We supply tools to plumbing and heating fitters, who carry theirs up ladders all day and find our present range too heavy. We want a 14 inch class pipe wrench for turning steel pipe and round fittings.

1. It takes pipe from 1/2 to 2 in nominal, 21.3 to 60.3 mm outside diameter (ASME B36.10).
2. The hand that holds the tool can also set the opening, and the setting doesn't creep while working.
3. It grips when pulled one way, lets go on the back swing, and takes a fresh hold without being lifted off or reset.
4. On 3/4 in pipe (26.7 mm) and larger, it takes a hard pull of 900 N, 250 mm from the pipe's centre, without lasting bend. Most pulls are near 300 N; expect a few thousand hard ones in its life. Extension bars are not allowed for.
5. Mass: 1.3 kg at most.
6. Length when shut: 360 mm at most, to lie in the fitters' tool trays.
7. A worn grip can be renewed on site with a hammer and a punch.
8. It works outdoors in rain and grit. Upkeep is a wipe and some oil.
9. It hangs from an 8 mm peg in the van.
10. Volume: 8,000 a year. Works cost: 24 euros at most. Tooling must stay under 60,000 euros in all, since the volume isn't proven.
11. We are a general metalworking firm with machining, presswork, welding, grinding, hardening and painting in house. We buy from foundries, forges, plastics moulders, spring makers, extruders, platers and fastener stockists within a day's drive.

The designer's answer:

**What 900 N does to a small pipe**

The hard pull makes 900 N × 0.25 m = 225 N m. On 26.7 mm pipe, two opposite grips share that as 225,000 / 26.7 = 8.4 kN each, along the pipe's surface. Larger pipe is kinder, so 3/4 in sets the strength.

Parallel jaws closed by a screw are the simplest layout. Even if teeth hold half of what presses them, the screw must supply about 17 kN, and no thumb does that. The pull itself has to make the grip. So one jaw is a hook that can rock: the pipe drags it forward, the gap narrows and the teeth sink in. On the back swing it rocks the other way and skids. That also answers the demand for a fresh hold without resetting.

The hook pulls along the line from its anchorage to its teeth. With the teeth about 37 mm out from the shank's axis, and the hook rocked a degree or two forward, that line lies some 26° off the handle's length on 3/4 in pipe. Each jaw then bears 8.4 / sin 26° = 19 kN, of which 17 kN runs along the shank. The tangent of 26° is 0.49, far more than smooth steel holds by friction, so the jaws need sharp, hard teeth.

**A hook that slides and rocks without a hinge**

The hook must slide about 59 mm for 2 in pipe and still rock. I could hinge it in a separate steel collar, but that adds a machined piece and a hinge pin carrying 19 kN, and the cost aim is tight. Instead the shank floats in a passage through the handle's head, and rocks on the nut that holds it.

The shank is 12 mm thick, with a 1 in–5 Acme thread cut on its two narrow edges. The passage keeps it from turning, so each turn of the nut moves it 5.08 mm. The lead angle is atan(5.08 / (π × 22.9)) = 4°, low enough for oiled steel to lock itself. Thirteen turns give 66 mm with the nut still wholly on the thread.

The nut is 32 mm across and 16 mm long, in a window open to the rear and both broad sides, where a thumb reaches it. Its seat on the housing is tilted 2°, so that the nut lies flat once the hook has rocked into its grip. The 17 kN then spreads over a ring of about 215 mm², or 80 MPa.

From the middle the hook rocks 3° to the rear and 2.8° to the front. At the middle of the teeth that opens the jaws 1.9 mm and closes them 1.8 mm. The teeth are 1.3 mm deep, so the back swing lifts them clear.

**Keeping the hook in the middle**

One spring would park the hook against a stop: in front no bite is left, and behind the teeth don't catch. I use two that oppose each other. A coil behind the shank, 11 mm across and squeezed from 11.7 to 9 mm, gives 2.7 × 9 = 24 N. A spring tongue in front gives about 11 N on a longer arm.

The tongue belongs to a guide bent from 0.8 mm spring strip, which wraps three sides of the shank. Its solid land does a second job. The hook's 8.4 kN side load would otherwise reach the front wall through two thread crests, each 1.8 mm wide: 8,400 / (2 × 1.8 × 12) = about 194 MPa at best, more than cast aluminium stands. The land spreads it over 11.5 × 8.8 mm, or 83 MPa. A stiff bridge at the guide's far end makes the front stop, so that the tongue isn't crushed.

**A light handle with steel where it bites**

The handle comes to about 0.5 kg in aluminium. The same shape in ductile iron is 2.6 times as heavy and takes the wrench to nearly 2 kg, so the mass limit rules iron out. The alloy is A356 in temper T6, with a yield near 165 MPa.

The hand's centre sits 250 mm from the pipe and needs half a palm beyond it, so the tail ends about 307 mm from the centre of a 3/4 in pipe. The beam is an I-section. Beside the lugs, 120 mm from the hand, the moment of 108 N m over roughly 3.8 cm³ makes under 30 MPa. The housing, not the beam, is the hard part.

Aluminium can't carry the teeth, so the fixed heel jaw is a steel block on a milled seat. The wall behind it is only 3 to 4 mm thick next to the passage. I leave 0.2 mm there and take the thrust on a 9.8 mm tab against the end of a 10 mm slot: about 7 kN along the seat over 100 mm², or 70 MPa. A cross pin only holds the heel down, and drives out with a punch. The heel's face leans 5° from the hook's, so the mouth widens outward.

**Making 8,000 within the tooling money**

- **Handle.** A gravity die gives a better skin but costs several times a pattern. Pressure die casting suits neither these thick sections nor T6. I take green sand with one core. That asks for a parting in the middle plane, 2° of draft and round edges. The passage stays as cast, because the guide provides the smooth bearing; only the nut seat, heel seat, slot and pin hole are machined. Powder coat follows.
- **Jaws.** Both are drop forged in 42CrMo4 with 5° of draft, then quenched and tempered to 36 HRC. Teeth are milled, the hook's thread is turned, and the teeth are induction hardened to 55 HRC. The shank's flats and the sides beside the teeth are ground.
- **Nut.** It is turned from C45 bar, knurled, hardened and blackened.
- **Guide and coil.** The guide comes from a progressive die, with bends of four strip thicknesses. The coil is wound with closed ends.
- **Bought.** One slotted spring pin, ISO 8752, 5 × 32.

T6 and the jaws' quench and temper must be on the foundry's and the forge's orders. I estimate that an untreated housing yields at about half the hard pull.

**Putting it together**

Clear paint from the passage, slot and pin hole. Set the heel on its seat and drive the pin. Put the coil on the guide's pad and push both in from the jaw end, tipped slightly to the rear; a ramp squeezes the coil until it snaps into its pocket, and the tongue snaps behind its shoulder. Hold the nut in its window, slide the shank in and run the nut on. Oil the steel.

**Check against the brief**

1. Pipe range: met. The largest pipe needs 59 mm of travel and there are 66. Nothing stops the hook beyond that: it screws out, which is also how it is changed.
2. Setting: the thumb nut lets the holding hand set the opening; that it stays set isn't shown. The 4° thread locks under load, but nothing brakes the nut between pulls, so creep is to be tested, and a nut that creeps needs a friction spring. The nut floats about 4 mm lengthwise in its window, and the fitter feels that slack before the bite.
3. Grip and release: release is met in geometry, with 5.8° of rock and 1.9 mm of lift over 1.3 mm teeth. The grip needs teeth that hold at 0.49 on 3/4 in pipe, and at more on 1/2 in pipe or farther out in the jaws; that and the feel on worn and greasy pipe are to be tested.
4. Hard pull: missed at two corners of the housing; elsewhere narrow, and to be tested. With the pipe in the middle of the teeth, I estimate about 150 MPa in the corner of the nut's window against 165. With no friction under the nut, the passage's front corner reaches about 173 MPa, so there it misses by a local set. With the pipe close to the shank, the hook's pull lies only some 19° off the handle's length and each jaw bears 8.4 / sin 19° = 26 kN, over a third more, which takes the window's corner past 165 too. Before a pattern is ordered, the housing's walls must grow thicker round both corners, but not where the thumb reaches the nut, until they stay clearly under 165 MPa in that case, even without friction; how much is to be worked out, and the mass limit leaves 170 g for it. The model doesn't have this thickening yet. The hook's last thread root, with 3/4 in pipe in the jaws, sees 8.4 kN × 40 mm / 760 mm³ = 440 MPa in bending plus 85 in tension, against about 950. Its corner yields locally at 900 N, so the few thousand hard pulls need a fatigue test, of the cast housing too; if the root cracks, its 0.3 mm radius must grow. At 300 N the stress is a third.
5. Mass: met as drawn, 1.13 kg against 1.3; to be summed again with the thicker housing.
6. Length shut: met, 319 mm against 360.
7. Renewing the grip: met. The heel's pin punches out and the hook unscrews.
8. Weather: to be tested. Nothing is sealed, the clearances are open, and bare steel relies on oil.
9. Peg: met. The hang slot is 10 mm wide at its tail end, for a peg of 8.
10. Cost and tooling: not costed, so both the 24 euros and the 60,000 stay open. Prices for the pattern, core box, forging dies and guide's die, and for each piece, must be summed before any tool is ordered. The sand pattern, the as-cast passage, the stamped guide and the single bought pin help to keep both down.

design.py (build123d, millimetres) builds the pieces and their assembly, and ends with product, the parts list, where each made piece names the folder of its shop programs. Its other words: bodies: what moves as one, the first standing still; joins: how the copies of a body hold; joints: a tree, each at 0 in the pose drawn; after: joints that move first; flexible: thin and springy; stops: copies that meet at the end of a range; couples: gears, screws, belts and cables; followers: pushed along until they touch; springs: their two ends; order: each copy with the way it comes from, and how far; show: about six seconds of the product at work; stands: false if it is held, hung or bolted down; comes_out: pulls right out; limbs: a latch, tab or flap that bends as part of its piece; yearly: how many are made in a year; spec: the ratings, loads, sizes and flows of such a product; turn: leaves its place by turning.

FILE: design.py
"""Straight pipe wrench, 14 inch, with a cast aluminium handle."""
from functools import cache
from math import cos, radians, sin, tan

from build123d import *


# Pieces lie in XY about their middle plane. Y runs along the shank to the tail, from the nut's seat; X points to the mouth.
# An outline is a list of corners (x, y, radius); a point (x, y) between two corners makes that side an arc.

# Thread: 1"-5 Acme, right hand
PITCH, THREAD_D, THREAD_ANGLE, ROOT_FLAT = 5.08, 25.4, 29, 1.9
ROOT_D, ROOT_R, NUT_BORE, NUT_ROOT_D = 19.9, 0.3, 20.5, 25.9
THREAD_START, THREAD_TURNS = -14.3, 22

BEAM_X, EYE_Y, EYE_R, WAIST_HALF, WAIST_R, FLARE = 34.7, 226.5, 14.8, 12.7, 400, 2.8
FACE, RIM = (15.3, 1.6), (16.5, 2)  # half thickness at the nut, and degrees that it falls toward the tail
CAST_DRAFT, RIM_DRAFT, EDGE_R = 2, 1, 3.5
WEB_Z, WEB_HALF, WEB_EYE_R, WEB_END, WEB_DRAFT, WEB_R = 3.8, 4.3, 6.3, -15, 17, 2.5
WINDOW_X, WINDOW_Y, NUT_SEAT_STOCK = 18, 20.3, 2
NUT_SEAT = Location((0, 0), 2)  # it rises to the front, so that the nut lies flat when the hook has rocked into its grip
NUT_SEAT_X, NUT_SEAT_W, NUT_SEAT_R = 19.2, 14, 3  # the corner is let into the wall, clear of the nut's rim
FRONT = (52.8, -42, 4.5)
LUG = [(18.8, 48, 22), (-4.2, 21.3, 4.5), (WINDOW_X, WINDOW_Y, 2)]
HOUSING = [(WINDOW_X, NUT_SEAT_STOCK, 2), (-16.3, NUT_SEAT_STOCK, 5), (-27.2, -22), (-19, -40.5, 18), (-1, -47.2), (12, -48.6, 20)]
RIM_FOOT, RIM_RAMP = 10.3, 55
NUT_RIM = [(-45, -20.5, 0), (BEAM_X + 4, -12.5, 0), (BEAM_X + 4, 160, 0), (-45, 160, 0)]
JAW_RIM = [(-45, -18.5, 0), (-45, -65, 0), (70, -65, 0), (70, -15, 0), (17, -26.5, 0)]
HANG_Y, HANG_HALF, HANG_R, HANG_DRAFT, HANG_EDGE_R = (207, 231.5), (4.2, 5), 3.8, 10, 1.5
LABEL_Y, LABEL_DEPTH = (16, 65), 0.8

# Cored passage and the springs' seats
PASSAGE_Y, PASSAGE_Z, PASSAGE_R, PASSAGE_DRAFT = (-68, 58), 6.8, 2.5, 1
THROAT, WALL_END_Y, WINDOW_CORE = (-13.4, 13.7), 1, 19.5  # X of the rear and the front wall at the nut's seat
CHANNEL_X, CHANNEL_Y = -20.5, -11  # the coil's way in from the mouth; its end stops the guide's pad
LEAD_IN_X, LEAD_IN_Y = -24.5, (-34, -41)  # the ramp that squeezes the coil as it goes in
STRAP_ROOF, STRAP_INSET = 8.2, 0.3  # one side of the passage is higher, for the guide's strap
COIL_Y, POCKET_D, POCKET_R, SEAT_PLAY = -24, 12, 0.5, 1

# Teeth: square, the hook's leaning to the throat and the heel's to the mouth
TEETH, TOOTH_PITCH, TOOTH_LEAN, TOOTH_ROOT_R = 10, 3.25, 35, 0.5
JAW_Z = 11  # half the width of the jaws
FORGE_DRAFT, GRIND = 5, 0.3  # the flats have no close fit, and are only ground bright

# Heel jaw: its origin is the inner corner of its seat
SEAT, PIN_AT = Location((20, -43.2), 5), (27.2, 5.8)
HEEL_L, HEEL_H, HEEL_STOCK, HEEL_R, HEEL_BLEND = 33.8, 11, 2.3, 1.5, 2
HEEL_TEETH, HEEL_LEAD = Location((31, -HEEL_H), 180), 3
STEP_GAP, STEP_R = 0.2, 1  # the step stands clear of the heel, whose tab thrusts against the end of its slot
TAB_T, TAB_FROM, TAB_H, TAB_R = 9.8, 10, 12, 0.6
SLOT_W, SLOT_H, SLOT_R, SLOT_END_R = 10, 15, 3.5, 0.5

# Hook jaw
SHANK_Z, NECK_HALF, NECK_Y, TURNED_TO, GROUND_TO = 6, 12.4, (-14, -24), -27, -44  # half thickness, and the plain neck
SHANK_END, BLANK_HALF, HOOK_R, CROWN_Y, THROAT_Y, NOSE_X = 94.7, 14, 2.5, -78, -52.6, 53.5
HEAD = [(-NECK_HALF, CROWN_Y, 26), (30, CROWN_Y, 36), (NOSE_X, -63, 6), (NOSE_X, THROAT_Y, 3.6), (NECK_HALF, THROAT_Y, 7)]
SWELL, SWELL_Z, SWELL_R = [(13, -68, 18.5), (12, -59, 5.5)], 10, (8, 4)  # round ends (x, y, radius) at its foot and top
PAD, PAD_FOOT, PAD_DRAFT = [(5, -53.6, 5.5), (5, -65, 5.5), (52, -65, 6.5), (52, -54, 4)], 7, 15
RECESS_HALF, RECESS_Y, RECESS_Z, RECESS_DRAFT, RECESS_R = 5, (-28, 86), 4.1, 20, 1.5
TICKS, TICK_W, TICK_H, TICK_SLANT = (28.5, 19.5), 2, 0.7, -15  # the far end of the size scale, past the rated opening
PIPES, SCALE_ZERO = (26.7, 33.4, 48.3, 60.3), -48.3  # ticks for 3/4 to 2 inch pipe (ASME B36.10), read at the housing's mouth
HOOK_TEETH = Location((23, -53.7))

# Nut: it floats in its window, NUT_Y off its seat, and the grip draws it down
NUT_D, NUT_L, NUT_Y, NUT_GROOVE, NUT_GROOVE_D, NUT_CHAMFER, NUT_LEAD_IN = 32, 16, 1.5, 3.4, 31, 0.4, 1.5
NUT_THREAD_START, NUT_TURNS = (THREAD_START + PITCH / 2 - NUT_Y) % PITCH - 2 * PITCH, 6
KNURLS, KNURL_SIZE, KNURL_DEPTH, KNURL_ROWS = 44, (2, 2.7), 0.3, (2, 3.45, 4.9)

# Leaf guide and coil spring. The tongue (6 N/mm, 11 N) and the coil (9 N/mm, 24 N) balance with the hook in the middle
STRIP, BEND_R, GUIDE_HALF, PLATE_Z = 0.8, 3.2, 12.8, (-5, 3.8)
LAND_Y, BRIDGE_Y, STRAP_W, STRAP_CORNER, RELIEF_X, RELIEF_R = (-8, -2), (-47.5, -42.5), 11, 3, 8.5, 2
TONGUE_Y, TONGUE_L, TONGUE_ANGLE = -13.5, 28, 7
TONGUE_TAPER = 2.9  # off each edge at the tip, so that the tongue bends evenly along its length
TONGUE_FREE, TONGUE_BENT = 3.5, -4.3  # degrees from its fitted place: free, and at the front stop
PAD_L, FLARE_L, FLARE_ANGLE = 14, 5, 30
COIL_D, COIL_WIRE, COIL_FITTED, COIL_FREE, COIL_TURNS = 11, 1.2, 9, 11.7, 2.5
GUIDE_OUT, STRAP_TOP = GUIDE_HALF + STRIP, PLATE_Z[1] + BEND_R + STRIP
TONGUE_TIP = (GUIDE_OUT + TONGUE_L * sin(radians(TONGUE_ANGLE)), TONGUE_Y - TONGUE_L * cos(radians(TONGUE_ANGLE)))

# Heel pin: slotted spring pin ISO 8752, 5 x 32
SPRING_PIN_D = 5  # nominal diameter: that of the drilled hole
SPRING_PIN_L = 32  # length
SPRING_PIN_WALL = 1  # wall thickness
SPRING_PIN_CHAMFER = 1  # length of the tapered ends
SPRING_PIN_SLOT = 0.6  # slot width, fitted

# Motion: turns of the nut while it is wholly on the thread (2 inch pipe takes 11.5), and degrees that the hook rocks to the rear and the front
OPEN_TURNS, ROCK = 13, (-3, 2.8)

# Rating: a hand's pull at 250 from the pipe, and what each jaw then bears in its middle on 3/4 inch pipe, the worst case (N)
PULL, JAW_LOAD, GRIP_X, GRIP_Y = 900, 19000, 37, HOOK_TEETH.position.Y


def shank_plane(y):
    """Square to the shank's axis."""
    return Plane((0, y, 0), x_dir=(0, 0, 1), z_dir=(0, 1, 0))


def outline(corners):
    ring, sides = corners + corners[:2], []
    for a, b, c in zip(ring, ring[1:], ring[2:]):
        if len(a) == 3:
            sides.append(Edge.make_line(a[:2], b[:2]) if len(b) == 3 else Edge.make_three_point_arc(a[:2], b, c[:2]))
    face = Face(Wire(sides))
    for x, y, r in (c for c in corners if any(c[2:])):
        face = face.fillet_2d(r, [face.vertices().sort_by_distance((x, y, 0))[0]])
    return face if face.normal_at().Z > 0 else -face


def rectangle(x0, x1, y0, y1, r=0):
    return [(x0, y0, r), (x1, y0, r), (x1, y1, r), (x0, y1, r)]


def level_face(part, z):
    return [f for f in part.faces().filter_by(Plane.XY) if abs(f.center().Z - z) < 0.01][0]


def drafted(corners, z0, z1, angle, edge_r=0):
    """An outline at z0, extruded to z1; its walls lean in by the angle, and its top edge may be rounded."""
    with BuildPart() as prism:
        extrude(Pos(Z=z0) * outline(corners), z1 - z0)
        draft(prism.faces().filter_by(Plane.XY, reverse=True), Plane.XY.offset(z0), angle)
        if edge_r:
            fillet(level_face(prism, z1).edges(), edge_r)
    return prism.part


def eye(r, half):
    """Corners of the tail: from a waist of that half width, flaring out to a round end."""
    x, y = r * cos(radians(FLARE)), EYE_Y - r * sin(radians(FLARE))
    waist = y - (x - half) / tan(radians(FLARE))
    return [(BEAM_X + half, waist, WAIST_R), (BEAM_X + x, y, 0), (BEAM_X, EYE_Y + r), (BEAM_X - x, y, 0), (BEAM_X - half, waist, WAIST_R)]


def tooth_roots(lead=0):
    """Roots of a row of teeth whose first tip is the origin; lead deepens the first."""
    a = radians(TOOTH_LEAN)
    flanks = [TOOTH_PITCH * sin(a) + lead] + [TOOTH_PITCH * sin(a)] * TEETH
    return [Vector(k * TOOTH_PITCH - f * sin(a), -f * cos(a)) for k, f in enumerate(flanks)]


def tooth_gaps(lead=0):
    """What is cut away above that row."""
    roots, row = tooth_roots(lead), []
    back, up = (Vector(x, y).rotate(Axis.Z, -TOOTH_LEAN) for x, y in ((-6, 0), (0, 12)))
    for k, root in enumerate(roots):
        row += [(root.X, root.Y, TOOTH_ROOT_R), (k * TOOTH_PITCH, 0, 0)]
    return outline(row[:-1] + [(p.X, p.Y, 0) for p in (roots[-1] + up, roots[0] + back + up, roots[0] + back)])


def thread_turn(root_d, open_d, r=0):
    """One turn of the Acme groove about Z, from its root out to the open side."""
    half = ROOT_FLAT / 2 + abs(open_d - root_d) / 2 * tan(radians(THREAD_ANGLE / 2))
    section = Plane.XZ * outline([(root_d / 2, -ROOT_FLAT / 2, r), (open_d / 2, -half, 0), (open_d / 2, half, 0), (root_d / 2, ROOT_FLAT / 2, r)])
    return Solid.sweep(section, Edge.make_helix(PITCH, PITCH, root_d / 2), is_frenet=True)


def handle_side(z, slope, more_draft=0):
    """One half of the I-beam and its head, under a face that falls toward the tail."""
    top = Plane((0, 0, z), z_dir=(0, tan(radians(slope)), 1))
    web = [(BEAM_X + WEB_HALF, WEB_END, 0), *eye(WEB_EYE_R, WEB_HALF), (BEAM_X - WEB_HALF, WEB_END, 0), (BEAM_X, WEB_END - WEB_HALF)]
    with BuildPart() as side:
        add(drafted([FRONT, *eye(EYE_R, WAIST_HALF), *LUG, *HOUSING], 0, 20, CAST_DRAFT + more_draft))
        split(bisect_by=top, keep=Keep.BOTTOM)
        add(drafted(web, WEB_Z, 20, -WEB_DRAFT - more_draft), mode=Mode.SUBTRACT)
        fillet(side.faces().filter_by(top)[0].edges(), EDGE_R)
    return side.part


@cache
def handle_body():
    """The handle's outside as cast: thicker rims at the nut and the jaws, a label panel and the hang slot."""
    (y0, y1), (narrow, wide) = HANG_Y, HANG_HALF
    hang = [(BEAM_X + x, y, HANG_R) for x, y in ((wide, y1), (-wide, y1), (-narrow, y0), (narrow, y0))]
    label = drafted(rectangle(BEAM_X - WEB_HALF, BEAM_X + WEB_HALF, *LABEL_Y, 3), -8, LABEL_DEPTH - WEB_Z, CAST_DRAFT, WEB_R)
    rims = handle_side(*RIM, RIM_DRAFT)
    with BuildPart() as body:
        add(handle_side(*FACE))
        for rim in (NUT_RIM, JAW_RIM):
            add(rims & drafted(rim, RIM_FOOT, RIM_FOOT + 9.5, RIM_RAMP))
        fillet(level_face(body, WEB_Z).edges(), WEB_R)
        add(label.mirror(Plane.XY), mode=Mode.SUBTRACT)
        add(drafted(hang, 0, 10, -HANG_DRAFT), mode=Mode.SUBTRACT)
        fillet([e for e in body.edges(Select.NEW) if e.bounding_box().min.Z > 1], HANG_EDGE_R)
        mirror(about=Plane.XY)
    return body.part


def on_wall(x, y, rock, r):
    """A corner on a wall of the passage, which leans from x at the nut's seat as the shank does at the end of its rock."""
    return x - y * tan(radians(rock)), y, r


@cache
def passage():
    """The way of the shank through housing, nut window and lugs. The floor between the lugs is the hook's rear stop."""
    (y0, y1), (rear, front), (back, forward), lug = PASSAGE_Y, THROAT, ROCK, WINDOW_Y + 2
    way = [on_wall(front, y0, forward, 4), on_wall(front, WALL_END_Y, forward, 2), (WINDOW_CORE, WALL_END_Y + 3, 3), (WINDOW_CORE, lug, 3),
           on_wall(THREAD_D / 2, lug, back, 2), on_wall(THREAD_D / 2, y1, back, 4), (rear, y1, 4), (rear, 0, 40),
           on_wall(rear, CHANNEL_Y, back, 1), (CHANNEL_X, CHANNEL_Y, 3),
           (CHANNEL_X, LEAD_IN_Y[0], 4), (LEAD_IN_X, LEAD_IN_Y[1], 4), (LEAD_IN_X, y0, 4)]
    strap = [way[0], on_wall(front, NUT_L / 2, forward, 4), *[on_wall(rear + STRAP_INSET, y, back, 4) for y in (NUT_L / 2, y0)]]
    with BuildPart() as room:
        add(drafted(way, 0, PASSAGE_Z, PASSAGE_DRAFT, PASSAGE_R))
        mirror(about=Plane.XY)
        add(drafted(strap, 0, STRAP_ROOF, PASSAGE_DRAFT, BEND_R))
    return room.part


@cache
def spring_seats():
    """Off the passage: the coil's pocket, and a shouldered recess for the guide's tongue."""
    floor, shoulder = TONGUE_TIP[0] + 0.1, TONGUE_TIP[1] - SEAT_PLAY
    tongue = [(0, shoulder, 0), (floor, shoulder, 0), (floor, TONGUE_Y - 10, 0), (GUIDE_OUT, TONGUE_Y + 2, 0), (0, TONGUE_Y + 2, 0)]
    with BuildPart() as seats:
        with BuildSketch(Plane.YZ), Locations((COIL_Y, 0)):
            Circle(POCKET_D / 2)
        extrude(amount=-GUIDE_OUT - COIL_FITTED)
        fillet(seats.edges().sort_by(Axis.X)[0], POCKET_R)
        add(drafted(tongue, 0, PASSAGE_Z - 0.3, PASSAGE_DRAFT))
        mirror(about=Plane.XY)
    return seats.part


def make_handle():
    with BuildPart() as slot:
        with BuildSketch(Plane.YZ.offset(TAB_FROM)):
            RectangleRounded(2 * SLOT_H, SLOT_W, SLOT_R)
        extrude(amount=HEEL_L)
        fillet(slot.edges().group_by(Axis.X)[0], SLOT_END_R)
    with BuildPart() as handle:
        add(handle_body())
        add(passage(), mode=Mode.SUBTRACT)
        add(spring_seats(), mode=Mode.SUBTRACT)
        extrude(NUT_SEAT * outline(rectangle(-30, NUT_SEAT_X, 0, NUT_SEAT_W, NUT_SEAT_R)), 20, both=True, mode=Mode.SUBTRACT)
        extrude(SEAT * outline(rectangle(-STEP_GAP, 50, -20, 0, STEP_R)), 20, both=True, mode=Mode.SUBTRACT)
        with Locations(SEAT):
            add(slot.part, mode=Mode.SUBTRACT)
            with Locations(PIN_AT):
                Hole(SPRING_PIN_D / 2)
    return handle.part


@cache
def hook_forging():
    """The hook as forged, with stock on its thread, teeth, flats and pads."""
    flat, (wide_y, neck_y), r, (y0, y1) = SHANK_Z + GRIND, NECK_Y, RECESS_HALF, RECESS_Y
    edge = [(NECK_HALF, neck_y, 20), (BLANK_HALF, wide_y, 20), (BLANK_HALF, SHANK_END - BLANK_HALF, 0)]
    shank = [*edge, (0, SHANK_END), *[(-x, y, radius) for x, y, radius in edge[::-1]]]
    recess = [(r, y0 + r, 0), (r, y1 - r, 0), (0, y1), (-r, y1 - r, 0), (-r, y0 + r, 0), (0, y0)]
    tick = drafted(rectangle(-r - 2, r + 2, -TICK_W / 2, TICK_W / 2), RECESS_Z, RECESS_Z + TICK_H, 35)
    with BuildPart() as hook:
        for (x, y, radius), z in zip(SWELL, (flat, SWELL_Z)):
            with BuildSketch(Plane.XY.offset(z)), Locations((x + 40, y)):
                SlotCenterToCenter(80, 2 * radius)
        loft()
        Box(260, 260, 2 * flat)
        fillet(level_face(hook, flat).inner_wires()[0].edges(), SWELL_R[0])
        fillet(level_face(hook, SWELL_Z).edges(), SWELL_R[1])
        add(drafted(HEAD + shank, 0, 14, FORGE_DRAFT), mode=Mode.INTERSECT)
        walls = [f for f in hook.faces() if abs(f.normal_at().Z - sin(radians(FORGE_DRAFT))) < 0.01]
        fillet([e for f in walls for e in f.edges() if e.bounding_box().min.Z > 1], HOOK_R)
        add(drafted(PAD, PAD_FOOT, JAW_Z + GRIND, PAD_DRAFT))
        add(drafted(recess, RECESS_Z, 8, -RECESS_DRAFT), mode=Mode.SUBTRACT)
        fillet(level_face(hook, RECESS_Z).edges(), RECESS_R)
        with Locations([Location((0, y), TICK_SLANT) for y in (*TICKS, *(SCALE_ZERO + d for d in PIPES))]):
            add(tick)
        mirror(about=Plane.XY)
    return hook.part


def make_hook_jaw():
    groove = thread_turn(ROOT_D, THREAD_D + 1, ROOT_R)
    with BuildPart() as hook:
        add(hook_forging())
        with BuildSketch(shank_plane(TURNED_TO)):  # edges turned for the thread
            Circle(THREAD_D)
            Circle(THREAD_D / 2, mode=Mode.SUBTRACT)
        extrude(amount=SHANK_END - TURNED_TO, mode=Mode.SUBTRACT)
        extrude(HOOK_TEETH * tooth_gaps(), JAW_Z + 1, both=True, mode=Mode.SUBTRACT)
        for side in (1, -1):  # flats and pads ground
            extrude(Pos(Z=side * SHANK_Z) * outline(rectangle(-20, 20, GROUND_TO, SHANK_END)), side, mode=Mode.SUBTRACT)
            extrude(Pos(Z=side * JAW_Z) * outline(PAD), side, mode=Mode.SUBTRACT)
        for k in range(THREAD_TURNS):
            add(shank_plane(THREAD_START + k * PITCH) * groove, mode=Mode.SUBTRACT)
    return hook.part


@cache
def heel_forging():
    """The heel as forged, with stock on all but its front and the edge of its tab."""
    block = rectangle(-HEEL_STOCK, HEEL_L, -HEEL_H - HEEL_STOCK, HEEL_STOCK, 2 * HEEL_R)
    tab = [(HEEL_L, -HEEL_H / 2, 0), (HEEL_L, TAB_H, 2 * HEEL_R), (TAB_FROM - HEEL_STOCK, TAB_H, 2 * HEEL_R), (0, -HEEL_H / 2, 0)]
    with BuildPart() as heel:
        add(drafted(block, 0, JAW_Z + GRIND, FORGE_DRAFT, HEEL_R))
        add(drafted(tab, 0, TAB_T / 2 + HEEL_R, FORGE_DRAFT, HEEL_R))
        fillet([e for e in heel.edges(Select.NEW) if e.center().Z > 1], HEEL_BLEND)
        mirror(about=Plane.XY)
    return heel.part


def make_heel_jaw():
    with BuildPart() as heel:
        extrude(outline(rectangle(0, 40, -20, 0, STEP_R)), JAW_Z, both=True)
        with BuildSketch(Plane.XZ):
            add(outline(rectangle(TAB_FROM, 40, -TAB_T / 2, TAB_T / 2, TAB_R)))
        extrude(amount=-SLOT_H)
        add(heel_forging(), mode=Mode.INTERSECT)
        extrude(HEEL_TEETH * tooth_gaps(HEEL_LEAD), JAW_Z + 1, both=True, mode=Mode.SUBTRACT)
        with Locations(PIN_AT):
            Hole(SPRING_PIN_D / 2)
    return heel.part


def make_nut():
    """A ring with an inside thread, and two bands of diamond knurl beside a groove."""
    r, c, band, groove = NUT_D / 2, NUT_CHAMFER, (NUT_L - NUT_GROOVE) / 2, thread_turn(NUT_ROOT_D, NUT_BORE - 1)
    half = [(NUT_BORE / 2, NUT_LEAD_IN), (NUT_ROOT_D / 2 + 0.1, 0), (r - c, 0), (r, c), (r, band), (NUT_GROOVE_D / 2, band)]
    w, h = (size / 2 for size in KNURL_SIZE)
    diamond = loft([Plane.YZ.offset(r + 0.01) * outline([(w, 0, 0), (0, h, 0), (-w, 0, 0), (0, -h, 0)]), Vertex(r - KNURL_DEPTH, 0, 0)])
    knurl = [Location((0, 0, z), (n + k / 2) * 360 / KNURLS) * diamond
             for k, row in enumerate(KNURL_ROWS) for z in (row, NUT_L - row) for n in range(KNURLS)]
    with BuildPart() as nut:
        with BuildSketch(Plane.XZ):
            Polygon(*half, *[(x, NUT_L - z) for x, z in half[::-1]], align=None)
        revolve(axis=Axis.Z)
        for k in range(NUT_TURNS):
            add(Pos(Z=NUT_THREAD_START + k * PITCH) * groove, mode=Mode.SUBTRACT)
        add(knurl, mode=Mode.SUBTRACT)
    return nut.part


def strip(points, r=BEND_R):
    """The section of a bent strip, from its middle line."""
    with BuildSketch() as section:
        with BuildLine():
            FilletPolyline(*points, radius=r + STRIP / 2)
        trace(line_width=STRIP)
    return section.sketch

def make_leaf_guide():
    """A strap over one flat of the shank, with three tabs bent down from it. In front: a land that takes the shank's side load
    and runs on as the tapered tongue, and a bridge for the front stop. Behind: a pad for the coil, flared at both ends."""
    x, z, near, far = GUIDE_HALF + STRIP / 2, STRAP_TOP - STRIP / 2, COIL_Y + STRAP_W / 2, COIL_Y - STRAP_W / 2
    tongue, flare = Vector(0, -TONGUE_L).rotate(Axis.Z, TONGUE_ANGLE), Vector(0, FLARE_L).rotate(Axis.Z, FLARE_ANGLE)
    strap = [(20, LAND_Y[1], 0), (STRAP_CORNER, LAND_Y[1], 3), (-RELIEF_X, near, 1), (-20, near, 0),
             (-20, far, 0), (-RELIEF_X, far, 1), (STRAP_CORNER, BRIDGE_Y[0], 0), (20, BRIDGE_Y[0], 0)]
    (low, high), y0, y1, knee = PLATE_Z, COIL_Y - PAD_L / 2, COIL_Y + PAD_L / 2, TONGUE_Y + 0.4
    with BuildPart() as window:
        with BuildSketch(Plane.YZ):
            add(outline([(LAND_Y[0], high, RELIEF_R), (LAND_Y[0], 10, 0), (BRIDGE_Y[1], 10, 0), (BRIDGE_Y[1], -10, 0), (knee, -10, 0), (knee, high, 0)]))
        extrude(amount=20)
        extrude(outline(rectangle(RELIEF_X, 20, BRIDGE_Y[1], LAND_Y[0], 1)), 10, both=True, mode=Mode.INTERSECT)
    with BuildPart() as guide:
        with BuildSketch(Plane.XZ):
            add(strip([(x, low), (x, z), (-x, z), (-x, low)]))
        extrude(amount=-BRIDGE_Y[0])
        extrude(outline(strap), 10, both=True, mode=Mode.INTERSECT)
        add(window.part, mode=Mode.SUBTRACT)
        with BuildSketch(Plane.XY.offset(low)):
            add(strip([(x, LAND_Y[1]), (x, TONGUE_Y), (x + tongue.X, TONGUE_Y + tongue.Y)]))
            add(strip([(-x + flare.X, y0 - flare.Y), (-x, y0), (-x, y1), (-x + flare.X, y1 + flare.Y)]))
        extrude(amount=high - low)
        with BuildSketch(Plane.YZ):
            for edge, taper in ((low, TONGUE_TAPER), (high, -TONGUE_TAPER)):
                add(outline([(TONGUE_Y, edge, 0), (TONGUE_Y - TONGUE_L, edge + taper, 0), (TONGUE_Y - TONGUE_L, edge, 0)]))
        extrude(amount=20, mode=Mode.SUBTRACT)
    return guide.part


def make_coil_spring():
    with BuildPart() as coil:
        with BuildSketch():
            Circle(COIL_D / 2)
            Circle(COIL_D / 2 - COIL_WIRE, mode=Mode.SUBTRACT)
        extrude(amount=COIL_FITTED)
    return coil.part


def make_spring_pin_pin():
    with BuildPart() as pin:
        with Locations((0, 0, -SPRING_PIN_L / 2)):
            Cylinder(SPRING_PIN_D / 2, SPRING_PIN_L)
            chamfer(pin.edges().filter_by(GeomType.CIRCLE), SPRING_PIN_CHAMFER, 0.5 * SPRING_PIN_WALL)
            Cylinder(SPRING_PIN_D / 2 - SPRING_PIN_WALL, SPRING_PIN_L, mode=Mode.SUBTRACT)
        with Locations((0, -SPRING_PIN_D / 2, -SPRING_PIN_L / 2)):
            Box(SPRING_PIN_SLOT, SPRING_PIN_D, SPRING_PIN_L, mode=Mode.SUBTRACT)
    return pin.part


POSE = Location((0, 0, -CROWN_Y), (90, 0, 0))


def at(x, y, z=0):
    return list((POSE * Pos(x, y, z)).position)


if __name__ == "__main__":
    assembly = Compound(children=[
        POSE * make_handle(),  # Handle-1
        POSE * make_hook_jaw(),  # Hook jaw-1
        POSE * SEAT * make_heel_jaw(),  # Heel jaw-1
        POSE * SEAT * Location((*PIN_AT, SPRING_PIN_L / 2), 160) * make_spring_pin_pin(),  # Heel pin-1
        POSE * Location(shank_plane(NUT_Y)) * make_nut(),  # Nut-1
        POSE * make_leaf_guide(),  # Leaf guide-1
        POSE * Location((-GUIDE_OUT - COIL_FITTED, COIL_Y, 0), (0, 90, 0)) * make_coil_spring(),  # Coil spring-1
    ])

product = {
    "name": "Straight pipe wrench, 14 inch",
    "yearly": 8000,
    "pieces": {
        "Handle": {"folder": "handle", "material": "aluminium A356", "finish": "#7f8f9e paint"},  # heat treated to T6 before milling
        "Hook jaw": {"folder": "hook_jaw", "material": "alloy steel 42CrMo4", "finish": "#77756d steel"},  # both jaws: body 36 HRC, teeth 55
        "Heel jaw": {"folder": "heel_jaw", "material": "alloy steel 42CrMo4", "finish": "ground steel"},
        "Nut": {"folder": "nut", "material": "steel C45", "finish": "blackened steel"},
        "Leaf guide": {"folder": "leaf_guide", "material": "spring steel", "finish": "oiled spring steel", "flexible": True},
        "Coil spring": {"folder": "coil_spring", "material": "spring steel", "finish": "oiled spring steel"},
        "Heel pin": {"bought": "slotted spring pin ISO 8752 5 x 32, heavy duty, 17.54 kN", "material": "spring steel", "finish": "blackened steel", "grams": 3},
    },
    "bodies": {"handle": ["Handle-1", "Heel jaw-1", "Heel pin-1"], "guide": ["Leaf guide-1", "Coil spring-1"], "nut": ["Nut-1"], "hook": ["Hook jaw-1"]},
    "joins": [["Heel pin-1", "Handle-1", "press"], ["Heel pin-1", "Heel jaw-1", "press"]],
    "joints": [  # no pin: hook, nut and guide float in the passage and rock on the nut's seat, and the nut turns on the shank
        {"name": "rock", "type": "hinge", "on": "handle", "moves": "guide", "at": at(0, 0), "axis": [0, -1, 0], "range": ROCK, "after": {"adjust": 1800}},
        {"name": "adjust", "type": "hinge", "on": "guide", "moves": "nut", "at": at(0, NUT_Y), "axis": [0, 0, 1], "range": [0, 360 * OPEN_TURNS]},
        {"name": "opening", "type": "slide", "on": "guide", "moves": "hook", "at": at(0, 0), "axis": [0, 0, -1], "range": [0, PITCH * OPEN_TURNS], "comes_out": True},
    ],
    "couples": [{"follows": "opening", "drive": "adjust", "ratio": PITCH / 360, "starts": 1, "between": ["Hook jaw-1", "Nut-1"]}],
    "stops": [{"joint": "opening", "at": 0, "between": ["Hook jaw-1", "Heel jaw-1"]},
              {"joint": "rock", "at": ROCK[0], "between": ["Hook jaw-1", "Handle-1"]},
              {"joint": "rock", "at": ROCK[1], "between": ["Leaf guide-1", "Handle-1"]}],
    "limbs": [{"name": "tongue", "of": "Leaf guide-1", "at": at(GUIDE_HALF + STRIP / 2, TONGUE_Y), "axis": [0, -1, 0], "range": [TONGUE_BENT, TONGUE_FREE],
               "box": [[GUIDE_HALF - 1, BRIDGE_Y[1] + 0.5, PLATE_Z[0] - 1], [TONGUE_TIP[0] + 1, TONGUE_Y, PLATE_Z[1] + 1]]}],
    "followers": [{"joint": "tongue", "between": ["tongue", "Handle-1"], "toward": 1}],
    "springs": [{"copy": "Coil spring-1", "from": ["handle", at(-GUIDE_OUT - COIL_FITTED, COIL_Y)], "to": ["guide", at(-GUIDE_OUT, COIL_Y)]}],
    "order": [
        {"put": ["Handle-1"]},
        {"put": ["Heel jaw-1"], "from": [1, 0, -2], "travel": 30},
        {"put": ["Heel pin-1"], "from": [0, -1, 0], "travel": 30},
        {"group": "springs", "steps": [{"put": ["Leaf guide-1"]}, {"put": ["Coil spring-1"], "from": [-1, 0, 0], "travel": 15}]},
        {"put": ["@springs"], "from": [0, 0, -1], "travel": 60,  # tipped to the rear; the tongue and the squeezed coil snap into their seats
         "turn": {"at": at(0, 0), "axis": [0, -1, 0], "angle": -2}},
        {"put": ["Nut-1"], "from": [-1, 0, 0], "travel": 50},
        {"put": ["Hook jaw-1"], "from": [0, 0, -1], "travel": 160},  # pushed up to the nut, then drawn in by turning the nut
    ],
    "show": [{"move": {"adjust": 2880}, "seconds": 2.2},
             *[{"move": {"rock": angle}, "seconds": 0.45} for angle in (ROCK[1], ROCK[0], ROCK[1], 0)],
             {"move": {"adjust": 0}, "seconds": 2}],
    "stands": False,
    "spec": {"size": [81, 36, 320], "grams": 1130,
             "work": [{"drive": "adjust", "by": "finger", "out": "opening", "travel": 60.3}],
             "loads": [  # the hook pulls along the line from nut to teeth; the jaws are taken shut, not open on the pipe
                       {"on": "Handle-1", "newtons": PULL, "way": [1, 0, 0], "at": at(BEAM_X, 184)},
                       {"on": "Hook jaw-1", "newtons": JAW_LOAD, "way": [GRIP_X, 0, GRIP_Y], "at": at(GRIP_X, GRIP_Y)},
                       {"on": "Heel jaw-1", "newtons": JAW_LOAD, "way": [-GRIP_X, 0, -GRIP_Y], "at": at(GRIP_X, GRIP_Y + 1)}]},
}
